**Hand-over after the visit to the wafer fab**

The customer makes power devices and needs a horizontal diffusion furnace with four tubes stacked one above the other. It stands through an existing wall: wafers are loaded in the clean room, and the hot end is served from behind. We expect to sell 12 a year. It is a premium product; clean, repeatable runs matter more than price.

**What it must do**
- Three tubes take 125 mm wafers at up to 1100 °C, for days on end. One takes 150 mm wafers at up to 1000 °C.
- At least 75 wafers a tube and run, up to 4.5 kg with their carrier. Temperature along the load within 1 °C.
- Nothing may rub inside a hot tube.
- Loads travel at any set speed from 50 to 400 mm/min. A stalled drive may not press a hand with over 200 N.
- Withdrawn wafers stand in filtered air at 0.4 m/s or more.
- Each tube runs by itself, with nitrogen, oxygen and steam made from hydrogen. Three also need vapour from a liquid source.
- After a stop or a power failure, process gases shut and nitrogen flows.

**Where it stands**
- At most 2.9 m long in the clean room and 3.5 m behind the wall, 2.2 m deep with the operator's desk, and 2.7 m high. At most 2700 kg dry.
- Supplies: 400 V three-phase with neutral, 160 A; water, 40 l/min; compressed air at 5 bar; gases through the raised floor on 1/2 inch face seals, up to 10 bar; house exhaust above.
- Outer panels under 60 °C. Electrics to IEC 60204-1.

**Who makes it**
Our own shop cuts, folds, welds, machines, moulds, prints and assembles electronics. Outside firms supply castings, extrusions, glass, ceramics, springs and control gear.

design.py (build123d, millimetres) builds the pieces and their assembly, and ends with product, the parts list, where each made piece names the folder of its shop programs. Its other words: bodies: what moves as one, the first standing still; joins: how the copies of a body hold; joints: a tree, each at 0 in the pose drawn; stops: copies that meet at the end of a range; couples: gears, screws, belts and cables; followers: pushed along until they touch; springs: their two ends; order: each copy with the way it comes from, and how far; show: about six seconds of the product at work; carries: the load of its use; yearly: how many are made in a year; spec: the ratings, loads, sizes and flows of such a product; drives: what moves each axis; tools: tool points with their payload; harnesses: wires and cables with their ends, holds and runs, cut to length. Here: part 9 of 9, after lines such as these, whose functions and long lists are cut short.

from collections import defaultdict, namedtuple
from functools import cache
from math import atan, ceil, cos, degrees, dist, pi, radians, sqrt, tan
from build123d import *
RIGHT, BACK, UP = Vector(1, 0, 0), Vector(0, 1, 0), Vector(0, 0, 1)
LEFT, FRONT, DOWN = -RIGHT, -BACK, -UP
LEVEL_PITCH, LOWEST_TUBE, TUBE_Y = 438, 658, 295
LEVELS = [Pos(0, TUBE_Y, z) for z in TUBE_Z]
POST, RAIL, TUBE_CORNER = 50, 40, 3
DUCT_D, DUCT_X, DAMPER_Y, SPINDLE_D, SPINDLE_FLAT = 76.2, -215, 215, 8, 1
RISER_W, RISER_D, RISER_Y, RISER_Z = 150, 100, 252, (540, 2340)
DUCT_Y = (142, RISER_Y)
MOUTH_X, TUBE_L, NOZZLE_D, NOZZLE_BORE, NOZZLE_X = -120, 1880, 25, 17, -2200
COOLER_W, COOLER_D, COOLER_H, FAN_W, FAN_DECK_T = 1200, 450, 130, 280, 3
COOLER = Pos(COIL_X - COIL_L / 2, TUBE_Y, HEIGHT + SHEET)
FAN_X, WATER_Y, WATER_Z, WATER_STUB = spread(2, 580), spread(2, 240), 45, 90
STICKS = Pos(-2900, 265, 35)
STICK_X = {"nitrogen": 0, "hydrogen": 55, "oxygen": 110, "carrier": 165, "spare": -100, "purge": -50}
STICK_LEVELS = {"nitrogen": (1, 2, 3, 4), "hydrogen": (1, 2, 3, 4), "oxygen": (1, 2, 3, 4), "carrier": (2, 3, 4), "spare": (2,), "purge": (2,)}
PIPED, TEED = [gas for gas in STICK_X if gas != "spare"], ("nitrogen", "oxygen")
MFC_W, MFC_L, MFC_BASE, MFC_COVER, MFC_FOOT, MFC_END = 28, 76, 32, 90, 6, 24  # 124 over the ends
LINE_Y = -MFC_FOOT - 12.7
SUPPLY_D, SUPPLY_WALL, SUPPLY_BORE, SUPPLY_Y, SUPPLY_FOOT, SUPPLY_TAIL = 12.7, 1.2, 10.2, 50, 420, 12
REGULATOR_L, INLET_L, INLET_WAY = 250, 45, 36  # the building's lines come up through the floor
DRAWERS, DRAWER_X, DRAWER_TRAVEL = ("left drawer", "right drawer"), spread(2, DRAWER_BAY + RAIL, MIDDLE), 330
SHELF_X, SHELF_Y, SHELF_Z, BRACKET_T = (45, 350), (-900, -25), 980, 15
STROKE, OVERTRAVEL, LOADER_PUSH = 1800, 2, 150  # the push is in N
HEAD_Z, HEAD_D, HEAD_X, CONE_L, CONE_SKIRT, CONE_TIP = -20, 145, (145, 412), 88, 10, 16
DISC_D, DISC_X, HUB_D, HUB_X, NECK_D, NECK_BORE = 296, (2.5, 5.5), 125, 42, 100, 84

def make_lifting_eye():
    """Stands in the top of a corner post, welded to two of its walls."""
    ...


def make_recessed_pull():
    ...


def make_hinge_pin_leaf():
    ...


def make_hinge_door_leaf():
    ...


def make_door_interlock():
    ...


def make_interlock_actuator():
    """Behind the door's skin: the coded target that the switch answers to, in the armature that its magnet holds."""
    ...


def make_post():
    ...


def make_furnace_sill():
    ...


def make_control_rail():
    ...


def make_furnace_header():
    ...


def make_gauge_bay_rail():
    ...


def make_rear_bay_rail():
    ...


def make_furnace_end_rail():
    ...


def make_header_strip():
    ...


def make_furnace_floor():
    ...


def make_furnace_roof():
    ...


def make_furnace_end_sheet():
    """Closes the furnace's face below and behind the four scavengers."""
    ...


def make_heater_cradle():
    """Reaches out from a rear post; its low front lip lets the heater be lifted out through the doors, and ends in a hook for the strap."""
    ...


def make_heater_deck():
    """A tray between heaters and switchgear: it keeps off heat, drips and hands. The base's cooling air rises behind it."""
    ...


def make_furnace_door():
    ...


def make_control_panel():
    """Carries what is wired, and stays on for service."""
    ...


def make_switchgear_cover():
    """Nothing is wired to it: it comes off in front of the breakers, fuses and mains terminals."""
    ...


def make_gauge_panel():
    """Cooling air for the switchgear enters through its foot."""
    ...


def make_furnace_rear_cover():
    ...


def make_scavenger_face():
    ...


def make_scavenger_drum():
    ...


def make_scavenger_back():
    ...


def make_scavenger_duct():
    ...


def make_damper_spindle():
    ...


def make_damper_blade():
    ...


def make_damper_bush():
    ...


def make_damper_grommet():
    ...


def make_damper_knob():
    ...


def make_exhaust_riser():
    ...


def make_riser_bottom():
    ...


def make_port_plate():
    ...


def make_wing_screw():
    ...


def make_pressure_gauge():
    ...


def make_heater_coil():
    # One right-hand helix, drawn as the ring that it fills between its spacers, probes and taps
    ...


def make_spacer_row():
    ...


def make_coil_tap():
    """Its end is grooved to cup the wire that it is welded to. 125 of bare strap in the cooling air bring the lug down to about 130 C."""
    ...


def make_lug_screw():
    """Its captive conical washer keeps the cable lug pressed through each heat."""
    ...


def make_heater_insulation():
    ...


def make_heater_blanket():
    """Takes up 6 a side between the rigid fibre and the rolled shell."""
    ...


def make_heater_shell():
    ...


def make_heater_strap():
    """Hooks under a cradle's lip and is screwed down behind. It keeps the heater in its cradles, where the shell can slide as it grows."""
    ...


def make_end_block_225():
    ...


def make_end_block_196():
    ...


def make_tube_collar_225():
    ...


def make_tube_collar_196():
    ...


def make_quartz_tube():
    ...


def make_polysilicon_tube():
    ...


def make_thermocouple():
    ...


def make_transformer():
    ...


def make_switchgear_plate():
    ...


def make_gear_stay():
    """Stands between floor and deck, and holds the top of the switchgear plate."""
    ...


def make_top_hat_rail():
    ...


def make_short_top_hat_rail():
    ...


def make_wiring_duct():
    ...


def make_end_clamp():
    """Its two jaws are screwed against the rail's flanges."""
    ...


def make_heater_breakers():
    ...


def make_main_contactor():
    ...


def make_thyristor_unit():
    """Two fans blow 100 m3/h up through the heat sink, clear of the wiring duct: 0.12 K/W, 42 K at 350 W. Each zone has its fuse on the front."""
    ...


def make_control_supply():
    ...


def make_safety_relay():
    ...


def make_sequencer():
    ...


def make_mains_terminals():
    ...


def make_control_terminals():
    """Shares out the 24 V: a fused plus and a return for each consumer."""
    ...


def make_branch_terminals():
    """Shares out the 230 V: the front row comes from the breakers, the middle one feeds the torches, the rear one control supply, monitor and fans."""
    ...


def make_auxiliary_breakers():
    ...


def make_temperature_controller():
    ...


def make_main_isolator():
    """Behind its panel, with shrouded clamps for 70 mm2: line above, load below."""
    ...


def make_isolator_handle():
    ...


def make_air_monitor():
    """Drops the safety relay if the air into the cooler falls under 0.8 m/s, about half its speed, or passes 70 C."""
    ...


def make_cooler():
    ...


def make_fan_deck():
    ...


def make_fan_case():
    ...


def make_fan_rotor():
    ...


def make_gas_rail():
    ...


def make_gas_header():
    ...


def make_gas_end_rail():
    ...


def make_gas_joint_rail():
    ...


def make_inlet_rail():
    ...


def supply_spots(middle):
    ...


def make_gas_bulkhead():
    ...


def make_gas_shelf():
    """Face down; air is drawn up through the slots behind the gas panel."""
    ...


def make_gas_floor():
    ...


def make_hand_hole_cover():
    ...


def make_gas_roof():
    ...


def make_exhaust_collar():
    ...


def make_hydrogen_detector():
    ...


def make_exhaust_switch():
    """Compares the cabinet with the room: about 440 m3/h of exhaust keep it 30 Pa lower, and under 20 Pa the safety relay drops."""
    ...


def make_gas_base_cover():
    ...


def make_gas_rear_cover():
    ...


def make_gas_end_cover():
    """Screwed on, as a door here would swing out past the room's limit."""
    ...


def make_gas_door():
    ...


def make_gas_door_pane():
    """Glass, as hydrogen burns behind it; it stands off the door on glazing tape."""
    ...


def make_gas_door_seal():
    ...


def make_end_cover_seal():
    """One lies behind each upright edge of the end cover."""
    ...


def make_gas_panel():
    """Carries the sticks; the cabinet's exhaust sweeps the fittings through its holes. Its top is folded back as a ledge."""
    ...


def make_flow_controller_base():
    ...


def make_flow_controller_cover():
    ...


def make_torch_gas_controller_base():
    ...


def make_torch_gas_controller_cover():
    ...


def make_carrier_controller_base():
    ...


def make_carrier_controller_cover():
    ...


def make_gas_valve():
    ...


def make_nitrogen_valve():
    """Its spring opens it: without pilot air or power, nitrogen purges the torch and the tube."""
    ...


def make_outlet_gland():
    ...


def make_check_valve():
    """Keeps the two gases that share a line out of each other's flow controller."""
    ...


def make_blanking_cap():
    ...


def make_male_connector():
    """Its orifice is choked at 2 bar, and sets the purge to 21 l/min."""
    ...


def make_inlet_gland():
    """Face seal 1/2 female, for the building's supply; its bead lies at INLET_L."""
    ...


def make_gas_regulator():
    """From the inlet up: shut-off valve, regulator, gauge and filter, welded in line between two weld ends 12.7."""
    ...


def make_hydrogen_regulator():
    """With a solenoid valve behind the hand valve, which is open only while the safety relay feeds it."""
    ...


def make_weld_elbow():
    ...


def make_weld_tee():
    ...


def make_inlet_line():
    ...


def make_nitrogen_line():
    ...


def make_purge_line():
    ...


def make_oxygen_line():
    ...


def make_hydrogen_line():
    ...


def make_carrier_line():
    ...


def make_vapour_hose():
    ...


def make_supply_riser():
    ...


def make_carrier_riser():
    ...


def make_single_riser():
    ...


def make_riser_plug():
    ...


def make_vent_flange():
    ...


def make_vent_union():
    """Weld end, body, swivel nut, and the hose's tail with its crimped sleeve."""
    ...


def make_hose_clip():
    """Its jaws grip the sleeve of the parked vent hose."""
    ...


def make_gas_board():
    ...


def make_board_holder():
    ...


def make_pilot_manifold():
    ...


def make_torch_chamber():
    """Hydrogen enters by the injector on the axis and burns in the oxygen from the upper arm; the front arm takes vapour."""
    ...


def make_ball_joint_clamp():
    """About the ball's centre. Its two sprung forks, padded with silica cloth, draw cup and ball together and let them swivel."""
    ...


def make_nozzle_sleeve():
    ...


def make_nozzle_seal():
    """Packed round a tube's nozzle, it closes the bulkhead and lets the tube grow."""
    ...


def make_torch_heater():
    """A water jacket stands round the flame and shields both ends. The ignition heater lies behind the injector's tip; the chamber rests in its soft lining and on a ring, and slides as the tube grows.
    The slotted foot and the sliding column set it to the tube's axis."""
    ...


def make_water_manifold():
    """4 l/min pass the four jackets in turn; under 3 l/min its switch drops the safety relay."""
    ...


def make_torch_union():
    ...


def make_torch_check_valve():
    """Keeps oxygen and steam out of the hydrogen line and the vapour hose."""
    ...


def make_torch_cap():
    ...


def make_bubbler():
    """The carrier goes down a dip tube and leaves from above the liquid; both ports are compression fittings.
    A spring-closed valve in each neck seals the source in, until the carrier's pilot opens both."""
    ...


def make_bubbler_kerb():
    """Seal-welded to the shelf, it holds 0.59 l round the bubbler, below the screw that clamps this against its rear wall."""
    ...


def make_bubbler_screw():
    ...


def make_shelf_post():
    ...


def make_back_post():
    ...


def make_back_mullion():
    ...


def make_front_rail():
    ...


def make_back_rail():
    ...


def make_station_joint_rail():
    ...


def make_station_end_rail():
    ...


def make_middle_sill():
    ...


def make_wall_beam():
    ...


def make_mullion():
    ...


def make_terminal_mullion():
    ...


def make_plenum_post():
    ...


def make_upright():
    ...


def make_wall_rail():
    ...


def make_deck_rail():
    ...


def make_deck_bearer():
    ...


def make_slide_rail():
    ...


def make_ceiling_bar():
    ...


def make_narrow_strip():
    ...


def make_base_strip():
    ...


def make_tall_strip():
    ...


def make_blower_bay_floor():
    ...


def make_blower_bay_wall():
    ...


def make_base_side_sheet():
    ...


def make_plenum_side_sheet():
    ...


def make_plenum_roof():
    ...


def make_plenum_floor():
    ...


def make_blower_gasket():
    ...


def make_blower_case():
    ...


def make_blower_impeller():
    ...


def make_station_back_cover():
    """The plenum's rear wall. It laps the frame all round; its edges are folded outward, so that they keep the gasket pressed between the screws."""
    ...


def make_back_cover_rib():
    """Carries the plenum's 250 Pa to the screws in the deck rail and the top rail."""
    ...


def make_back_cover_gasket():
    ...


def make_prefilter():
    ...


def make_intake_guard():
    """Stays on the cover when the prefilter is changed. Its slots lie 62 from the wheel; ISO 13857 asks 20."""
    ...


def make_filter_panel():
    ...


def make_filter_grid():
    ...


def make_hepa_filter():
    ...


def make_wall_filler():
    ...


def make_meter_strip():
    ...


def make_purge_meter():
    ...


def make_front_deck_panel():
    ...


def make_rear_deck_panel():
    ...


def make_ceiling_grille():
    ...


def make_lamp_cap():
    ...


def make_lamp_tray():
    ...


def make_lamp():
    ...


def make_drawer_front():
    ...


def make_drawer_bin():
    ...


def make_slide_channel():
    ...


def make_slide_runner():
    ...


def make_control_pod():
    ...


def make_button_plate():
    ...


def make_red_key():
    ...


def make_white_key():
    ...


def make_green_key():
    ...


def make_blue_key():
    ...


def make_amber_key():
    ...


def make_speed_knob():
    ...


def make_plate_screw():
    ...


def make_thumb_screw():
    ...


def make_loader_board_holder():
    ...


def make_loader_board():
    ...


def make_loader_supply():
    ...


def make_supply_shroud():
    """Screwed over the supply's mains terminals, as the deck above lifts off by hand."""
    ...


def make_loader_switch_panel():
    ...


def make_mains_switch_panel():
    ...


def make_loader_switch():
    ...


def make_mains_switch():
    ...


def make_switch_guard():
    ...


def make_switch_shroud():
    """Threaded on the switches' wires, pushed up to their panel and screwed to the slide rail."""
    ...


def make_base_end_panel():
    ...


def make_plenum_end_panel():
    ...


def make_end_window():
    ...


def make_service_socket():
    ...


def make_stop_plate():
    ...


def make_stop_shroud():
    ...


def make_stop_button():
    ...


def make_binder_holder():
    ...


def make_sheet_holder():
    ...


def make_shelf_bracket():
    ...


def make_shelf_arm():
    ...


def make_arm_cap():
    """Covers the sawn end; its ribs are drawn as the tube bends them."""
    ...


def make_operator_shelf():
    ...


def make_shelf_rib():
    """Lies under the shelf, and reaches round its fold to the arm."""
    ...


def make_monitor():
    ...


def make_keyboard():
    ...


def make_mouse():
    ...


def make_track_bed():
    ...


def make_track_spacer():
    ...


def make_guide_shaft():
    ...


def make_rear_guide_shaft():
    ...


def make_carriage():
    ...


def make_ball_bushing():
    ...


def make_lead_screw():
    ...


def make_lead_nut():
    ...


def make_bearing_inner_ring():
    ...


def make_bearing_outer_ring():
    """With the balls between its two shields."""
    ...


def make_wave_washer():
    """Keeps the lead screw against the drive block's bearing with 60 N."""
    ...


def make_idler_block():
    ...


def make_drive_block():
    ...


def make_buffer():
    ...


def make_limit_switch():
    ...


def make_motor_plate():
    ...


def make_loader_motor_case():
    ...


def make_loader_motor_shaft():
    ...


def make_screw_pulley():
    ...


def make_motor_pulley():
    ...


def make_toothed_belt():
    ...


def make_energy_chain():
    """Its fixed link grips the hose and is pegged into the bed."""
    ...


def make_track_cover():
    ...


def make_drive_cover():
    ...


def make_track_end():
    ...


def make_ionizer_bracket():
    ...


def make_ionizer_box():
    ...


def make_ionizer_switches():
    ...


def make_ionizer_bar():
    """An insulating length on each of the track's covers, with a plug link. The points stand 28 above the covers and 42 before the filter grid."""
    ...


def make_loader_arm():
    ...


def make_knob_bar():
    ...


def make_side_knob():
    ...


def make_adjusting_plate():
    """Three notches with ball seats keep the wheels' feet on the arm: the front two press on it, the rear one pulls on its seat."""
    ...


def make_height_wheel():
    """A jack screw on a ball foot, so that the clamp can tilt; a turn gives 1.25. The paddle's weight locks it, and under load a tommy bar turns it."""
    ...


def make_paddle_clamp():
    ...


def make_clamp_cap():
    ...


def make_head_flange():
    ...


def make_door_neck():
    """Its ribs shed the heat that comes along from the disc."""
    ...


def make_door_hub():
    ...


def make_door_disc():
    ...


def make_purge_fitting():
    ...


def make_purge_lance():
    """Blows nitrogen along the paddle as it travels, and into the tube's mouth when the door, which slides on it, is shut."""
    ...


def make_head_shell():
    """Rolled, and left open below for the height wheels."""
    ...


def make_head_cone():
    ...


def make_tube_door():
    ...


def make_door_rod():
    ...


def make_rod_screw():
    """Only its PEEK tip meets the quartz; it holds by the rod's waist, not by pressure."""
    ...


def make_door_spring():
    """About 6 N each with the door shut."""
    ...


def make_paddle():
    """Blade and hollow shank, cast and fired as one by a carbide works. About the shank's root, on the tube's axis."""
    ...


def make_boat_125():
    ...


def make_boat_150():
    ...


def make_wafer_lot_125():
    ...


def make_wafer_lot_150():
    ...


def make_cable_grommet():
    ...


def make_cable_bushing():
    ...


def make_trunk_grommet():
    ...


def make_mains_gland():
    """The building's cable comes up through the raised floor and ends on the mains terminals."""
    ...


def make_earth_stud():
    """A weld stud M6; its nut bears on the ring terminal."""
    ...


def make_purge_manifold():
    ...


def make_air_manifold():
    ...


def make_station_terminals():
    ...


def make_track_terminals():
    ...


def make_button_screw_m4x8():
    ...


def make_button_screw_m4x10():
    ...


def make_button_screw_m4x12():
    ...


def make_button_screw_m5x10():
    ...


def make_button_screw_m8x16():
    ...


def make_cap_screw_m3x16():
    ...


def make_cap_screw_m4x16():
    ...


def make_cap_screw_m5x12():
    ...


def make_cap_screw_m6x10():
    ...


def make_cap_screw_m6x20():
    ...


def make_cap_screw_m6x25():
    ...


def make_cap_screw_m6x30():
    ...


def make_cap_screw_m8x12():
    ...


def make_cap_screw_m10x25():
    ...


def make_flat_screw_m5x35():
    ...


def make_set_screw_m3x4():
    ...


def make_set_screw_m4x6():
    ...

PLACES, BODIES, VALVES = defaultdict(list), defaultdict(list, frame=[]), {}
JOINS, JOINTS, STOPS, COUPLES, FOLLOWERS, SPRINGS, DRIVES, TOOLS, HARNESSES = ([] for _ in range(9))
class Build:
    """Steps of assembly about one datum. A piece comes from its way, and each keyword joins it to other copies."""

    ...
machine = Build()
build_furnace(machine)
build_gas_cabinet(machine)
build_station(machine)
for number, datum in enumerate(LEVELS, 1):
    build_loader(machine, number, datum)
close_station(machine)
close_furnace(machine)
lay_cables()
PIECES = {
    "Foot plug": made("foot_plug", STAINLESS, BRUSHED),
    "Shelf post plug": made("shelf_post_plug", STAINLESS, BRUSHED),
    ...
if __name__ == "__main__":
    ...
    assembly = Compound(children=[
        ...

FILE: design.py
        *[at * make_lifting_eye() for at in PLACES["Lifting eye"]],  # Lifting eye
        *[at * make_recessed_pull() for at in PLACES["Recessed pull"]],  # Recessed pull
        *[at * make_hinge_pin_leaf() for at in PLACES["Hinge pin leaf"]],  # Hinge pin leaf
        *[at * make_hinge_door_leaf() for at in PLACES["Hinge door leaf"]],  # Hinge door leaf
        *[at * make_door_interlock() for at in PLACES["Door interlock"]],  # Door interlock
        *[at * make_interlock_actuator() for at in PLACES["Interlock actuator"]],  # Interlock actuator
        *[at * make_post() for at in PLACES["Post"]],  # Post
        *[at * make_furnace_sill() for at in PLACES["Furnace sill"]],  # Furnace sill
        *[at * make_control_rail() for at in PLACES["Control rail"]],  # Control rail
        *[at * make_furnace_header() for at in PLACES["Furnace header"]],  # Furnace header
        *[at * make_gauge_bay_rail() for at in PLACES["Gauge bay rail"]],  # Gauge bay rail
        *[at * make_rear_bay_rail() for at in PLACES["Rear bay rail"]],  # Rear bay rail
        *[at * make_furnace_end_rail() for at in PLACES["Furnace end rail"]],  # Furnace end rail
        *[at * make_header_strip() for at in PLACES["Header strip"]],  # Header strip
        *[at * make_furnace_floor() for at in PLACES["Furnace floor"]],  # Furnace floor
        *[at * make_furnace_roof() for at in PLACES["Furnace roof"]],  # Furnace roof
        *[at * make_furnace_end_sheet() for at in PLACES["Furnace end sheet"]],  # Furnace end sheet
        *[at * make_heater_cradle() for at in PLACES["Heater cradle"]],  # Heater cradle
        *[at * make_heater_deck() for at in PLACES["Heater deck"]],  # Heater deck
        *[at * make_furnace_door() for at in PLACES["Furnace door"]],  # Furnace door
        *[at * make_control_panel() for at in PLACES["Control panel"]],  # Control panel
        *[at * make_switchgear_cover() for at in PLACES["Switchgear cover"]],  # Switchgear cover
        *[at * make_gauge_panel() for at in PLACES["Gauge panel"]],  # Gauge panel
        *[at * make_furnace_rear_cover() for at in PLACES["Furnace rear cover"]],  # Furnace rear cover
        *[at * make_scavenger_face() for at in PLACES["Scavenger face"]],  # Scavenger face
        *[at * make_scavenger_drum() for at in PLACES["Scavenger drum"]],  # Scavenger drum
        *[at * make_scavenger_back() for at in PLACES["Scavenger back"]],  # Scavenger back
        *[at * make_scavenger_duct() for at in PLACES["Scavenger duct"]],  # Scavenger duct
        *[at * make_damper_spindle() for at in PLACES["Damper spindle"]],  # Damper spindle
        *[at * make_damper_blade() for at in PLACES["Damper blade"]],  # Damper blade
        *[at * make_damper_bush() for at in PLACES["Damper bush"]],  # Damper bush
        *[at * make_damper_grommet() for at in PLACES["Damper grommet"]],  # Damper grommet
        *[at * make_damper_knob() for at in PLACES["Damper knob"]],  # Damper knob
        *[at * make_exhaust_riser() for at in PLACES["Exhaust riser"]],  # Exhaust riser
        *[at * make_riser_bottom() for at in PLACES["Riser bottom"]],  # Riser bottom
        *[at * make_port_plate() for at in PLACES["Port plate"]],  # Port plate
        *[at * make_wing_screw() for at in PLACES["Wing screw"]],  # Wing screw
        *[at * make_pressure_gauge() for at in PLACES["Pressure gauge"]],  # Pressure gauge
        *[at * make_heater_coil() for at in PLACES["Heater coil"]],  # Heater coil
        *[at * make_spacer_row() for at in PLACES["Spacer row"]],  # Spacer row
        *[at * make_coil_tap() for at in PLACES["Coil tap"]],  # Coil tap
        *[at * make_lug_screw() for at in PLACES["Lug screw"]],  # Lug screw
        *[at * make_heater_insulation() for at in PLACES["Heater insulation"]],  # Heater insulation
        *[at * make_heater_blanket() for at in PLACES["Heater blanket"]],  # Heater blanket
        *[at * make_heater_shell() for at in PLACES["Heater shell"]],  # Heater shell
        *[at * make_heater_strap() for at in PLACES["Heater strap"]],  # Heater strap
        *[at * make_end_block_225() for at in PLACES["End block 225"]],  # End block 225
        *[at * make_end_block_196() for at in PLACES["End block 196"]],  # End block 196
        *[at * make_tube_collar_225() for at in PLACES["Tube collar 225"]],  # Tube collar 225
        *[at * make_tube_collar_196() for at in PLACES["Tube collar 196"]],  # Tube collar 196
        *[at * make_quartz_tube() for at in PLACES["Quartz tube"]],  # Quartz tube
        *[at * make_polysilicon_tube() for at in PLACES["Polysilicon tube"]],  # Polysilicon tube
        *[at * make_thermocouple() for at in PLACES["Thermocouple"]],  # Thermocouple
        *[at * make_transformer() for at in PLACES["Transformer"]],  # Transformer
        *[at * make_switchgear_plate() for at in PLACES["Switchgear plate"]],  # Switchgear plate
        *[at * make_gear_stay() for at in PLACES["Gear stay"]],  # Gear stay
        *[at * make_top_hat_rail() for at in PLACES["Top-hat rail"]],  # Top-hat rail
        *[at * make_short_top_hat_rail() for at in PLACES["Short top-hat rail"]],  # Short top-hat rail
        *[at * make_end_clamp() for at in PLACES["End clamp"]],  # End clamp
        *[at * make_wiring_duct() for at in PLACES["Wiring duct"]],  # Wiring duct
        *[at * make_heater_breakers() for at in PLACES["Heater breakers"]],  # Heater breakers
        *[at * make_main_contactor() for at in PLACES["Main contactor"]],  # Main contactor
        *[at * make_thyristor_unit() for at in PLACES["Thyristor unit"]],  # Thyristor unit
        *[at * make_control_supply() for at in PLACES["Control supply"]],  # Control supply
        *[at * make_safety_relay() for at in PLACES["Safety relay"]],  # Safety relay
        *[at * make_sequencer() for at in PLACES["Sequencer"]],  # Sequencer
        *[at * make_mains_terminals() for at in PLACES["Mains terminals"]],  # Mains terminals
        *[at * make_control_terminals() for at in PLACES["Control terminals"]],  # Control terminals
        *[at * make_branch_terminals() for at in PLACES["Branch terminals"]],  # Branch terminals
        *[at * make_auxiliary_breakers() for at in PLACES["Auxiliary breakers"]],  # Auxiliary breakers
        *[at * make_temperature_controller() for at in PLACES["Temperature controller"]],  # Temperature controller
        *[at * make_main_isolator() for at in PLACES["Main isolator"]],  # Main isolator
        *[at * make_isolator_handle() for at in PLACES["Isolator handle"]],  # Isolator handle
        *[at * make_air_monitor() for at in PLACES["Air monitor"]],  # Air monitor
        *[at * make_cooler() for at in PLACES["Cooler"]],  # Cooler
        *[at * make_fan_deck() for at in PLACES["Fan deck"]],  # Fan deck
        *[at * make_fan_case() for at in PLACES["Fan case"]],  # Fan case
        *[at * make_fan_rotor() for at in PLACES["Fan rotor"]],  # Fan rotor
        *[at * make_gas_rail() for at in PLACES["Gas rail"]],  # Gas rail
        *[at * make_gas_header() for at in PLACES["Gas header"]],  # Gas header
        *[at * make_gas_end_rail() for at in PLACES["Gas end rail"]],  # Gas end rail
        *[at * make_gas_joint_rail() for at in PLACES["Gas joint rail"]],  # Gas joint rail
        *[at * make_inlet_rail() for at in PLACES["Inlet rail"]],  # Inlet rail
        *[at * make_gas_bulkhead() for at in PLACES["Gas bulkhead"]],  # Gas bulkhead
        *[at * make_gas_shelf() for at in PLACES["Gas shelf"]],  # Gas shelf
        *[at * make_gas_floor() for at in PLACES["Gas floor"]],  # Gas floor
        *[at * make_hand_hole_cover() for at in PLACES["Hand hole cover"]],  # Hand hole cover
        *[at * make_gas_roof() for at in PLACES["Gas roof"]],  # Gas roof
        *[at * make_exhaust_collar() for at in PLACES["Exhaust collar"]],  # Exhaust collar
        *[at * make_hydrogen_detector() for at in PLACES["Hydrogen detector"]],  # Hydrogen detector
        *[at * make_exhaust_switch() for at in PLACES["Exhaust switch"]],  # Exhaust switch
        *[at * make_gas_base_cover() for at in PLACES["Gas base cover"]],  # Gas base cover
        *[at * make_gas_rear_cover() for at in PLACES["Gas rear cover"]],  # Gas rear cover
        *[at * make_gas_end_cover() for at in PLACES["Gas end cover"]],  # Gas end cover
        *[at * make_gas_door() for at in PLACES["Gas door"]],  # Gas door
        *[at * make_gas_door_pane() for at in PLACES["Gas door pane"]],  # Gas door pane
        *[at * make_gas_door_seal() for at in PLACES["Gas door seal"]],  # Gas door seal
        *[at * make_end_cover_seal() for at in PLACES["End cover seal"]],  # End cover seal
        *[at * make_gas_panel() for at in PLACES["Gas panel"]],  # Gas panel
        *[at * make_flow_controller_base() for at in PLACES["Flow controller base"]],  # Flow controller base
        *[at * make_flow_controller_cover() for at in PLACES["Flow controller cover"]],  # Flow controller cover
        *[at * make_torch_gas_controller_base() for at in PLACES["Torch gas controller base"]],  # Torch gas controller base
        *[at * make_torch_gas_controller_cover() for at in PLACES["Torch gas controller cover"]],  # Torch gas controller cover
        *[at * make_carrier_controller_base() for at in PLACES["Carrier controller base"]],  # Carrier controller base
        *[at * make_carrier_controller_cover() for at in PLACES["Carrier controller cover"]],  # Carrier controller cover
        *[at * make_gas_valve() for at in PLACES["Gas valve"]],  # Gas valve
        *[at * make_nitrogen_valve() for at in PLACES["Nitrogen valve"]],  # Nitrogen valve
        *[at * make_outlet_gland() for at in PLACES["Outlet gland"]],  # Outlet gland
        *[at * make_check_valve() for at in PLACES["Check valve"]],  # Check valve
        *[at * make_blanking_cap() for at in PLACES["Blanking cap"]],  # Blanking cap
        *[at * make_male_connector() for at in PLACES["Male connector"]],  # Male connector
        *[at * make_inlet_gland() for at in PLACES["Inlet gland"]],  # Inlet gland
        *[at * make_gas_regulator() for at in PLACES["Gas regulator"]],  # Gas regulator
        *[at * make_hydrogen_regulator() for at in PLACES["Hydrogen regulator"]],  # Hydrogen regulator
        *[at * make_weld_elbow() for at in PLACES["Weld elbow"]],  # Weld elbow
        *[at * make_weld_tee() for at in PLACES["Weld tee"]],  # Weld tee
        *[at * make_inlet_line() for at in PLACES["Inlet line"]],  # Inlet line
        *[at * make_nitrogen_line() for at in PLACES["Nitrogen line"]],  # Nitrogen line
        *[at * make_purge_line() for at in PLACES["Purge line"]],  # Purge line
        *[at * make_oxygen_line() for at in PLACES["Oxygen line"]],  # Oxygen line
        *[at * make_hydrogen_line() for at in PLACES["Hydrogen line"]],  # Hydrogen line
        *[at * make_carrier_line() for at in PLACES["Carrier line"]],  # Carrier line
        *[at * make_vapour_hose() for at in PLACES["Vapour hose"]],  # Vapour hose
        *[at * make_supply_riser() for at in PLACES["Supply riser"]],  # Supply riser
        *[at * make_carrier_riser() for at in PLACES["Carrier riser"]],  # Carrier riser
        *[at * make_single_riser() for at in PLACES["Single riser"]],  # Single riser
        *[at * make_riser_plug() for at in PLACES["Riser plug"]],  # Riser plug
        *[at * make_vent_flange() for at in PLACES["Vent flange"]],  # Vent flange
        *[at * make_vent_union() for at in PLACES["Vent union"]],  # Vent union
        *[at * make_hose_clip() for at in PLACES["Hose clip"]],  # Hose clip
        *[at * make_gas_board() for at in PLACES["Gas board"]],  # Gas board
        *[at * make_board_holder() for at in PLACES["Board holder"]],  # Board holder
        *[at * make_pilot_manifold() for at in PLACES["Pilot manifold"]],  # Pilot manifold

        *[at * make_torch_chamber() for at in PLACES["Torch chamber"]],  # Torch chamber
        *[at * make_ball_joint_clamp() for at in PLACES["Ball joint clamp"]],  # Ball joint clamp
        *[at * make_nozzle_sleeve() for at in PLACES["Nozzle sleeve"]],  # Nozzle sleeve
        *[at * make_nozzle_seal() for at in PLACES["Nozzle seal"]],  # Nozzle seal
        *[at * make_torch_heater() for at in PLACES["Torch heater"]],  # Torch heater
        *[at * make_water_manifold() for at in PLACES["Water manifold"]],  # Water manifold
        *[at * make_torch_union() for at in PLACES["Torch union"]],  # Torch union
        *[at * make_torch_check_valve() for at in PLACES["Torch check valve"]],  # Torch check valve
        *[at * make_torch_cap() for at in PLACES["Torch cap"]],  # Torch cap
        *[at * make_bubbler() for at in PLACES["Bubbler"]],  # Bubbler
        *[at * make_bubbler_kerb() for at in PLACES["Bubbler kerb"]],  # Bubbler kerb
        *[at * make_bubbler_screw() for at in PLACES["Bubbler screw"]],  # Bubbler screw
        *[at * make_shelf_post() for at in PLACES["Shelf post"]],  # Shelf post
        *[at * make_back_post() for at in PLACES["Back post"]],  # Back post
        *[at * make_back_mullion() for at in PLACES["Back mullion"]],  # Back mullion
        *[at * make_front_rail() for at in PLACES["Front rail"]],  # Front rail
        *[at * make_back_rail() for at in PLACES["Back rail"]],  # Back rail
        *[at * make_station_joint_rail() for at in PLACES["Station joint rail"]],  # Station joint rail
        *[at * make_station_end_rail() for at in PLACES["Station end rail"]],  # Station end rail
        *[at * make_middle_sill() for at in PLACES["Middle sill"]],  # Middle sill
        *[at * make_wall_beam() for at in PLACES["Wall beam"]],  # Wall beam
        *[at * make_mullion() for at in PLACES["Mullion"]],  # Mullion
        *[at * make_terminal_mullion() for at in PLACES["Terminal mullion"]],  # Terminal mullion
        *[at * make_plenum_post() for at in PLACES["Plenum post"]],  # Plenum post
        *[at * make_upright() for at in PLACES["Upright"]],  # Upright
        *[at * make_wall_rail() for at in PLACES["Wall rail"]],  # Wall rail
        *[at * make_deck_rail() for at in PLACES["Deck rail"]],  # Deck rail
        *[at * make_deck_bearer() for at in PLACES["Deck bearer"]],  # Deck bearer
        *[at * make_slide_rail() for at in PLACES["Slide rail"]],  # Slide rail
        *[at * make_ceiling_bar() for at in PLACES["Ceiling bar"]],  # Ceiling bar
        *[at * make_narrow_strip() for at in PLACES["Narrow strip"]],  # Narrow strip
        *[at * make_base_strip() for at in PLACES["Base strip"]],  # Base strip
        *[at * make_tall_strip() for at in PLACES["Tall strip"]],  # Tall strip
        *[at * make_blower_bay_floor() for at in PLACES["Blower bay floor"]],  # Blower bay floor
        *[at * make_blower_bay_wall() for at in PLACES["Blower bay wall"]],  # Blower bay wall
        *[at * make_base_side_sheet() for at in PLACES["Base side sheet"]],  # Base side sheet
        *[at * make_plenum_side_sheet() for at in PLACES["Plenum side sheet"]],  # Plenum side sheet
        *[at * make_plenum_roof() for at in PLACES["Plenum roof"]],  # Plenum roof
        *[at * make_plenum_floor() for at in PLACES["Plenum floor"]],  # Plenum floor
        *[at * make_blower_gasket() for at in PLACES["Blower gasket"]],  # Blower gasket
        *[at * make_blower_case() for at in PLACES["Blower case"]],  # Blower case
        *[at * make_blower_impeller() for at in PLACES["Blower impeller"]],  # Blower impeller
        *[at * make_station_back_cover() for at in PLACES["Station back cover"]],  # Station back cover
        *[at * make_back_cover_rib() for at in PLACES["Back cover rib"]],  # Back cover rib
        *[at * make_back_cover_gasket() for at in PLACES["Back cover gasket"]],  # Back cover gasket
        *[at * make_prefilter() for at in PLACES["Prefilter"]],  # Prefilter
        *[at * make_intake_guard() for at in PLACES["Intake guard"]],  # Intake guard
        *[at * make_filter_panel() for at in PLACES["Filter panel"]],  # Filter panel
        *[at * make_filter_grid() for at in PLACES["Filter grid"]],  # Filter grid
        *[at * make_hepa_filter() for at in PLACES["HEPA filter"]],  # HEPA filter
        *[at * make_wall_filler() for at in PLACES["Wall filler"]],  # Wall filler
        *[at * make_meter_strip() for at in PLACES["Meter strip"]],  # Meter strip
        *[at * make_purge_meter() for at in PLACES["Purge meter"]],  # Purge meter
        *[at * make_front_deck_panel() for at in PLACES["Front deck panel"]],  # Front deck panel
        *[at * make_rear_deck_panel() for at in PLACES["Rear deck panel"]],  # Rear deck panel
        *[at * make_ceiling_grille() for at in PLACES["Ceiling grille"]],  # Ceiling grille
        *[at * make_lamp_cap() for at in PLACES["Lamp cap"]],  # Lamp cap
        *[at * make_lamp_tray() for at in PLACES["Lamp tray"]],  # Lamp tray
        *[at * make_lamp() for at in PLACES["Lamp"]],  # Lamp
        *[at * make_drawer_front() for at in PLACES["Drawer front"]],  # Drawer front
        *[at * make_drawer_bin() for at in PLACES["Drawer bin"]],  # Drawer bin
        *[at * make_slide_channel() for at in PLACES["Slide channel"]],  # Slide channel
        *[at * make_slide_runner() for at in PLACES["Slide runner"]],  # Slide runner
        *[at * make_control_pod() for at in PLACES["Control pod"]],  # Control pod
        *[at * make_button_plate() for at in PLACES["Button plate"]],  # Button plate
        *[at * make_red_key() for at in PLACES["Red key"]],  # Red key
        *[at * make_white_key() for at in PLACES["White key"]],  # White key
        *[at * make_green_key() for at in PLACES["Green key"]],  # Green key
        *[at * make_blue_key() for at in PLACES["Blue key"]],  # Blue key
        *[at * make_amber_key() for at in PLACES["Amber key"]],  # Amber key
        *[at * make_speed_knob() for at in PLACES["Speed knob"]],  # Speed knob
        *[at * make_plate_screw() for at in PLACES["Plate screw"]],  # Plate screw
        *[at * make_thumb_screw() for at in PLACES["Thumb screw"]],  # Thumb screw
        *[at * make_loader_board() for at in PLACES["Loader board"]],  # Loader board
        *[at * make_loader_board_holder() for at in PLACES["Loader board holder"]],  # Loader board holder
        *[at * make_loader_supply() for at in PLACES["Loader supply"]],  # Loader supply
        *[at * make_supply_shroud() for at in PLACES["Supply shroud"]],  # Supply shroud
        *[at * make_loader_switch_panel() for at in PLACES["Loader switch panel"]],  # Loader switch panel
        *[at * make_mains_switch_panel() for at in PLACES["Mains switch panel"]],  # Mains switch panel
        *[at * make_loader_switch() for at in PLACES["Loader switch"]],  # Loader switch
        *[at * make_mains_switch() for at in PLACES["Mains switch"]],  # Mains switch
        *[at * make_switch_guard() for at in PLACES["Switch guard"]],  # Switch guard
        *[at * make_switch_shroud() for at in PLACES["Switch shroud"]],  # Switch shroud
        *[at * make_base_end_panel() for at in PLACES["Base end panel"]],  # Base end panel
        *[at * make_plenum_end_panel() for at in PLACES["Plenum end panel"]],  # Plenum end panel
        *[at * make_end_window() for at in PLACES["End window"]],  # End window
        *[at * make_service_socket() for at in PLACES["Service socket"]],  # Service socket
        *[at * make_stop_plate() for at in PLACES["Stop plate"]],  # Stop plate
        *[at * make_stop_shroud() for at in PLACES["Stop shroud"]],  # Stop shroud
        *[at * make_stop_button() for at in PLACES["Stop button"]],  # Stop button
        *[at * make_binder_holder() for at in PLACES["Binder holder"]],  # Binder holder
        *[at * make_sheet_holder() for at in PLACES["Sheet holder"]],  # Sheet holder
        *[at * make_shelf_bracket() for at in PLACES["Shelf bracket"]],  # Shelf bracket
        *[at * make_shelf_arm() for at in PLACES["Shelf arm"]],  # Shelf arm
        *[at * make_arm_cap() for at in PLACES["Arm cap"]],  # Arm cap
        *[at * make_operator_shelf() for at in PLACES["Operator shelf"]],  # Operator shelf
        *[at * make_shelf_rib() for at in PLACES["Shelf rib"]],  # Shelf rib
        *[at * make_monitor() for at in PLACES["Monitor"]],  # Monitor
        *[at * make_keyboard() for at in PLACES["Keyboard"]],  # Keyboard
        *[at * make_mouse() for at in PLACES["Mouse"]],  # Mouse
        *[at * make_track_bed() for at in PLACES["Track bed"]],  # Track bed
        *[at * make_track_spacer() for at in PLACES["Track spacer"]],  # Track spacer
        *[at * make_guide_shaft() for at in PLACES["Guide shaft"]],  # Guide shaft
        *[at * make_rear_guide_shaft() for at in PLACES["Rear guide shaft"]],  # Rear guide shaft
        *[at * make_carriage() for at in PLACES["Carriage"]],  # Carriage
        *[at * make_ball_bushing() for at in PLACES["Ball bushing"]],  # Ball bushing
        *[at * make_lead_screw() for at in PLACES["Lead screw"]],  # Lead screw
        *[at * make_lead_nut() for at in PLACES["Lead nut"]],  # Lead nut
        *[at * make_bearing_inner_ring() for at in PLACES["Bearing inner ring"]],  # Bearing inner ring
        *[at * make_bearing_outer_ring() for at in PLACES["Bearing outer ring"]],  # Bearing outer ring
        *[at * make_wave_washer() for at in PLACES["Wave washer"]],  # Wave washer
        *[at * make_idler_block() for at in PLACES["Idler block"]],  # Idler block
        *[at * make_drive_block() for at in PLACES["Drive block"]],  # Drive block
        *[at * make_buffer() for at in PLACES["Buffer"]],  # Buffer
        *[at * make_limit_switch() for at in PLACES["Limit switch"]],  # Limit switch
        *[at * make_motor_plate() for at in PLACES["Motor plate"]],  # Motor plate
        *[at * make_loader_motor_case() for at in PLACES["Loader motor case"]],  # Loader motor case
        *[at * make_loader_motor_shaft() for at in PLACES["Loader motor shaft"]],  # Loader motor shaft
        *[at * make_screw_pulley() for at in PLACES["Screw pulley"]],  # Screw pulley
        *[at * make_motor_pulley() for at in PLACES["Motor pulley"]],  # Motor pulley
        *[at * make_toothed_belt() for at in PLACES["Toothed belt"]],  # Toothed belt
        *[at * make_energy_chain() for at in PLACES["Energy chain"]],  # Energy chain
        *[at * make_track_cover() for at in PLACES["Track cover"]],  # Track cover
        *[at * make_drive_cover() for at in PLACES["Drive cover"]],  # Drive cover
        *[at * make_track_end() for at in PLACES["Track end"]],  # Track end
        *[at * make_ionizer_bracket() for at in PLACES["Ionizer bracket"]],  # Ionizer bracket
        *[at * make_ionizer_box() for at in PLACES["Ionizer box"]],  # Ionizer box
        *[at * make_ionizer_switches() for at in PLACES["Ionizer switches"]],  # Ionizer switches
        *[at * make_ionizer_bar() for at in PLACES["Ionizer bar"]],  # Ionizer bar
        *[at * make_loader_arm() for at in PLACES["Loader arm"]],  # Loader arm
        *[at * make_knob_bar() for at in PLACES["Knob bar"]],  # Knob bar
        *[at * make_side_knob() for at in PLACES["Side knob"]],  # Side knob
        *[at * make_adjusting_plate() for at in PLACES["Adjusting plate"]],  # Adjusting plate
        *[at * make_height_wheel() for at in PLACES["Height wheel"]],  # Height wheel
        *[at * make_paddle_clamp() for at in PLACES["Paddle clamp"]],  # Paddle clamp
        *[at * make_clamp_cap() for at in PLACES["Clamp cap"]],  # Clamp cap
        *[at * make_head_flange() for at in PLACES["Head flange"]],  # Head flange
        *[at * make_door_neck() for at in PLACES["Door neck"]],  # Door neck
        *[at * make_door_hub() for at in PLACES["Door hub"]],  # Door hub
        *[at * make_door_disc() for at in PLACES["Door disc"]],  # Door disc
        *[at * make_purge_fitting() for at in PLACES["Purge fitting"]],  # Purge fitting
        *[at * make_purge_lance() for at in PLACES["Purge lance"]],  # Purge lance
        *[at * make_head_shell() for at in PLACES["Head shell"]],  # Head shell
        *[at * make_head_cone() for at in PLACES["Head cone"]],  # Head cone
        *[at * make_tube_door() for at in PLACES["Tube door"]],  # Tube door
        *[at * make_door_rod() for at in PLACES["Door rod"]],  # Door rod
        *[at * make_rod_screw() for at in PLACES["Rod screw"]],  # Rod screw
        *[at * make_door_spring() for at in PLACES["Door spring"]],  # Door spring
        *[at * make_paddle() for at in PLACES["Paddle"]],  # Paddle
        *[at * make_boat_125() for at in PLACES["Boat 125"]],  # Boat 125
        *[at * make_boat_150() for at in PLACES["Boat 150"]],  # Boat 150
        *[at * make_wafer_lot_125() for at in PLACES["Wafer lot 125"]],  # Wafer lot 125
        *[at * make_wafer_lot_150() for at in PLACES["Wafer lot 150"]],  # Wafer lot 150
        *[at * make_cable_grommet() for at in PLACES["Cable grommet"]],  # Cable grommet
        *[at * make_cable_bushing() for at in PLACES["Cable bushing"]],  # Cable bushing
        *[at * make_trunk_grommet() for at in PLACES["Trunk grommet"]],  # Trunk grommet
        *[at * make_mains_gland() for at in PLACES["Mains gland"]],  # Mains gland
        *[at * make_earth_stud() for at in PLACES["Earth stud"]],  # Earth stud
        *[at * make_purge_manifold() for at in PLACES["Purge manifold"]],  # Purge manifold
        *[at * make_air_manifold() for at in PLACES["Air manifold"]],  # Air manifold
        *[at * make_station_terminals() for at in PLACES["Station terminals"]],  # Station terminals
        *[at * make_track_terminals() for at in PLACES["Track terminals"]],  # Track terminals
        *[at * make_button_screw_m4x8() for at in PLACES["Button screw M4x8"]],  # Button screw M4x8
        *[at * make_button_screw_m4x10() for at in PLACES["Button screw M4x10"]],  # Button screw M4x10
        *[at * make_button_screw_m4x12() for at in PLACES["Button screw M4x12"]],  # Button screw M4x12
        *[at * make_button_screw_m5x10() for at in PLACES["Button screw M5x10"]],  # Button screw M5x10
        *[at * make_button_screw_m8x16() for at in PLACES["Button screw M8x16"]],  # Button screw M8x16
        *[at * make_cap_screw_m3x16() for at in PLACES["Cap screw M3x16"]],  # Cap screw M3x16
        *[at * make_cap_screw_m4x16() for at in PLACES["Cap screw M4x16"]],  # Cap screw M4x16
        *[at * make_cap_screw_m5x12() for at in PLACES["Cap screw M5x12"]],  # Cap screw M5x12
        *[at * make_cap_screw_m6x10() for at in PLACES["Cap screw M6x10"]],  # Cap screw M6x10
        *[at * make_cap_screw_m6x20() for at in PLACES["Cap screw M6x20"]],  # Cap screw M6x20
        *[at * make_cap_screw_m6x25() for at in PLACES["Cap screw M6x25"]],  # Cap screw M6x25
        *[at * make_cap_screw_m6x30() for at in PLACES["Cap screw M6x30"]],  # Cap screw M6x30
        *[at * make_cap_screw_m8x12() for at in PLACES["Cap screw M8x12"]],  # Cap screw M8x12
        *[at * make_cap_screw_m10x25() for at in PLACES["Cap screw M10x25"]],  # Cap screw M10x25
        *[at * make_flat_screw_m5x35() for at in PLACES["Flat screw M5x35"]],  # Flat screw M5x35
        *[at * make_set_screw_m3x4() for at in PLACES["Set screw M3x4"]],  # Set screw M3x4
        *[at * make_set_screw_m4x6() for at in PLACES["Set screw M4x6"]],  # Set screw M4x6
    ])

# Supplies
#   400 V 3-phase with N, 125 A, through the floor's gland to the mains terminals: isolator, contactor and heater breakers (70 mm2), then a transformer for each tube (25 mm2).
#   35, 100 and 35 V, 105 A, from each transformer: each winding through its thyristor, then to the four coil taps (35 mm2, silicone).
#   Earth: a stud on the furnace's frame, to which the gas cabinet is bolted bare, one on the station's, and one on each painted panel with a mains switch.
#   230 V, 10 A, by each mains switch of the station: one feeds the blowers; the other lamps, ionizers, service socket and loader supply.
#   24 V, 20 A, from the control supply to the control terminals: 2 A a way for sequencer, safety relay, temperature controllers and thyristor fans, 6 A for the gas boards (0.75 mm2).
#   24 V from the loader supply: by each two-pole loader switch to its loader board (0.75 mm2).
#   5 bar air from the gas cabinet's roof to the pilot manifolds; nitrogen from the station's roof by the purge meters to the heads (hose 4).
#   Process gases, up through the gas cabinet's floor: shut-off valve, regulator (2 bar), filter and riser; on each level valve, flow controller and torch.
#   Water, 30 l/min, through the roof cooler: 30 kW warm it by 14 K. 4 l/min through the four torch jackets: 5 kW warm it by 18 K.
# Loads and sensors
#   Loader motor and encoder: the H-bridge of its loader board (6 x 0.25 mm2, screened); limit switches (3 x 0.14 mm2), keys and speed knob: its inputs.
#   Thermocouples: one element to the temperature controller, which fires the thyristors; the other to its cut-out. Draught gauge's contact: the same controller.
#   Flow controllers: +-15 V, set point and reading from the level's gas board (20-way ribbon). Pilots, bubbler, torch's relay and flame sensor: the same board.
#   Both emergency stops, door interlocks, both flow switches, air monitor, exhaust switch, hydrogen detector and cut-outs: the safety relay. It drops the contactor and the enable, without which loaders stop and gas valves shut.
#   Sequencer: a serial link to each board and controller; monitor, keyboard and mouse by USB. Ionizer bars: two 7 kV leads from the level's ionizer box.


def scene(seconds, turns, loaders, opened):
    move = {name: 360 * turns for name in ("fan 1", "fan 2", "blower 1", "blower 2")}
    for n, share in enumerate(loaders, 1):
        move |= {f"loader {n}": STROKE * share, f"damper {n}": 45 * (1 - share)}
    move |= {name: 100 * opened for name in ("left furnace door", "right furnace door", "gas door")}
    move |= {name: DRAWER_TRAVEL * opened for name in DRAWERS}
    return {"move": move, "seconds": seconds}


FIRST_STICK, ROOF = Build(LEVELS[0] * STICKS), Build(COOLER)
WATER_ENDS = [ROOF.point(-COOLER_W / 2 - WATER_STUB, y, WATER_Z) for y in WATER_Y]
GAS_PATH = ("Inlet gland", "Gas regulator", "Hydrogen regulator", "Supply riser", "Carrier riser", "Single riser", "Riser plug", "Inlet line", "Gas valve", "Nitrogen valve",
            "Flow controller base", "Torch gas controller base", "Carrier controller base", "Male connector",
            "Outlet gland", "Check valve", "Weld tee", "Weld elbow", "Nitrogen line", "Purge line", "Oxygen line", "Hydrogen line", "Carrier line", "Vapour hose",
            "Torch union", "Torch check valve", "Torch chamber", "Quartz tube", "Polysilicon tube", "Tube door", "Purge lance", "Paddle", "Boat 125", "Boat 150")

product = {
    "name": "Horizontal four-stack diffusion furnace",
    "yearly": 12,
    "pieces": PIECES,
    "bodies": dict(BODIES),
    "joins": JOINS,
    "joints": JOINTS,
    "stops": STOPS,
    "couples": COUPLES,
    "followers": FOLLOWERS,
    "springs": SPRINGS,
    "drives": DRIVES,
    "tools": TOOLS,
    "harnesses": HARNESSES,
    "order": machine.steps,
    "show": [scene(1.4, 2, (1, 0, 1, 0), 0), scene(1.4, 4, (1, 1, 1, 1), 0), scene(1.8, 7, (0, 0, 0, 0), 0),
             scene(1, 9, (0, 0, 0, 0), 1), scene(1, 11, (0, 0, 0, 0), 0)],
    "carries": [*({"on": [tool["on"]], "newtons": 50} for tool in TOOLS), {"on": ["Operator shelf-1"], "newtons": 150}],
    "spec": {
        "size": [5754, 1974, 2455],
        "grams": 2_300_000,
        "volts": 400, "watts": 75000, "wafer": 150, "range_c": [750, 1250], "bar": 3,
        "hot": {f"Heater coil-{n}": 1300 for n in range(1, 5)},
        "wetted": [f"{piece}-{k + 1}" for piece in GAS_PATH for k in range(len(PLACES[piece]))],
        "meets": ["N2", "O2", "H2", "steam"],
        "mates": [
            *([f"Inlet gland-{k}", "face seal 1/2 female"] for k in (1, 2, 3)),
            ["Flow controller base-1", "face seal 1/4 male", FIRST_STICK.point(0, LINE_Y, MFC_END), [0, 0, 1]],
            ["Flow controller base-1", "MFC foot"],
            ["Outlet gland-1", "face seal 1/4 female"],
            *([VALVES[1, gas], "face seal 1/4 female", FIRST_STICK.point(STICK_X[gas], LINE_Y, -MFC_L - MFC_END), [0, 0, 1]] for gas in ("nitrogen", "hydrogen")),
            ["Male connector-1", "face seal 1/4 male"],
            ["Vent flange-1", "KF16 flange"],
            *(["Cooler-1", "weld end 25.4", end, [-1, 0, 0]] for end in WATER_ENDS),
        ],
        "work": [{"drive": f"loader {n}", "by": "motor", "out": f"loader {n}", "travel": STROKE, "newtons": 40, "rated": LOADER_PUSH} for n in range(1, 5)],
        "loads": [{"on": "Operator shelf-1", "newtons": 250, "way": list(DOWN), "at": [SHELF_X[0] + RAIL, SHELF_Y[0] + RAIL, SHELF_Z]},
                  {"on": "Operator shelf-1", "newtons": 250, "way": list(DOWN), "at": [SHELF_X[1] - RAIL, sum(SHELF_Y) / 2, SHELF_Z]},
                  {"on": "Door hub-1", "newtons": 250, "way": list(BACK), "at": Build(LEVELS[0]).point(HUB_X / 2, -HUB_D / 2, HEAD_Z)}],  # someone leans there
        "flows": [
            {"of": "water", "bar": 4, "in": [WATER_ENDS[0][0] + 5, *WATER_ENDS[0][1:]], "out": [WATER_ENDS[1][0] + 5, *WATER_ENDS[1][1:]], "bore": 20},
            *({"of": gas, "bar": 3, "in": [*spot, SUPPLY_FOOT - REGULATOR_L - INLET_L + 5], "out": Build(LEVELS[0]).point(NOZZLE_X - 60, 0, 0), "bore": 3}
              for gas, spot in zip(PIPED, supply_spots((0, 0))) if 1 in STICK_LEVELS[gas]),
            {"of": "air", "bar": 0, "in": Build(LEVELS[0]).point(DUCT_X, DUCT_Y[0] + 10, 0), "out": [DUCT_X, TUBE_Y + RISER_Y + RISER_D / 2, RISER_Z[1] - 10], "bore": 20},
        ],
    },
}
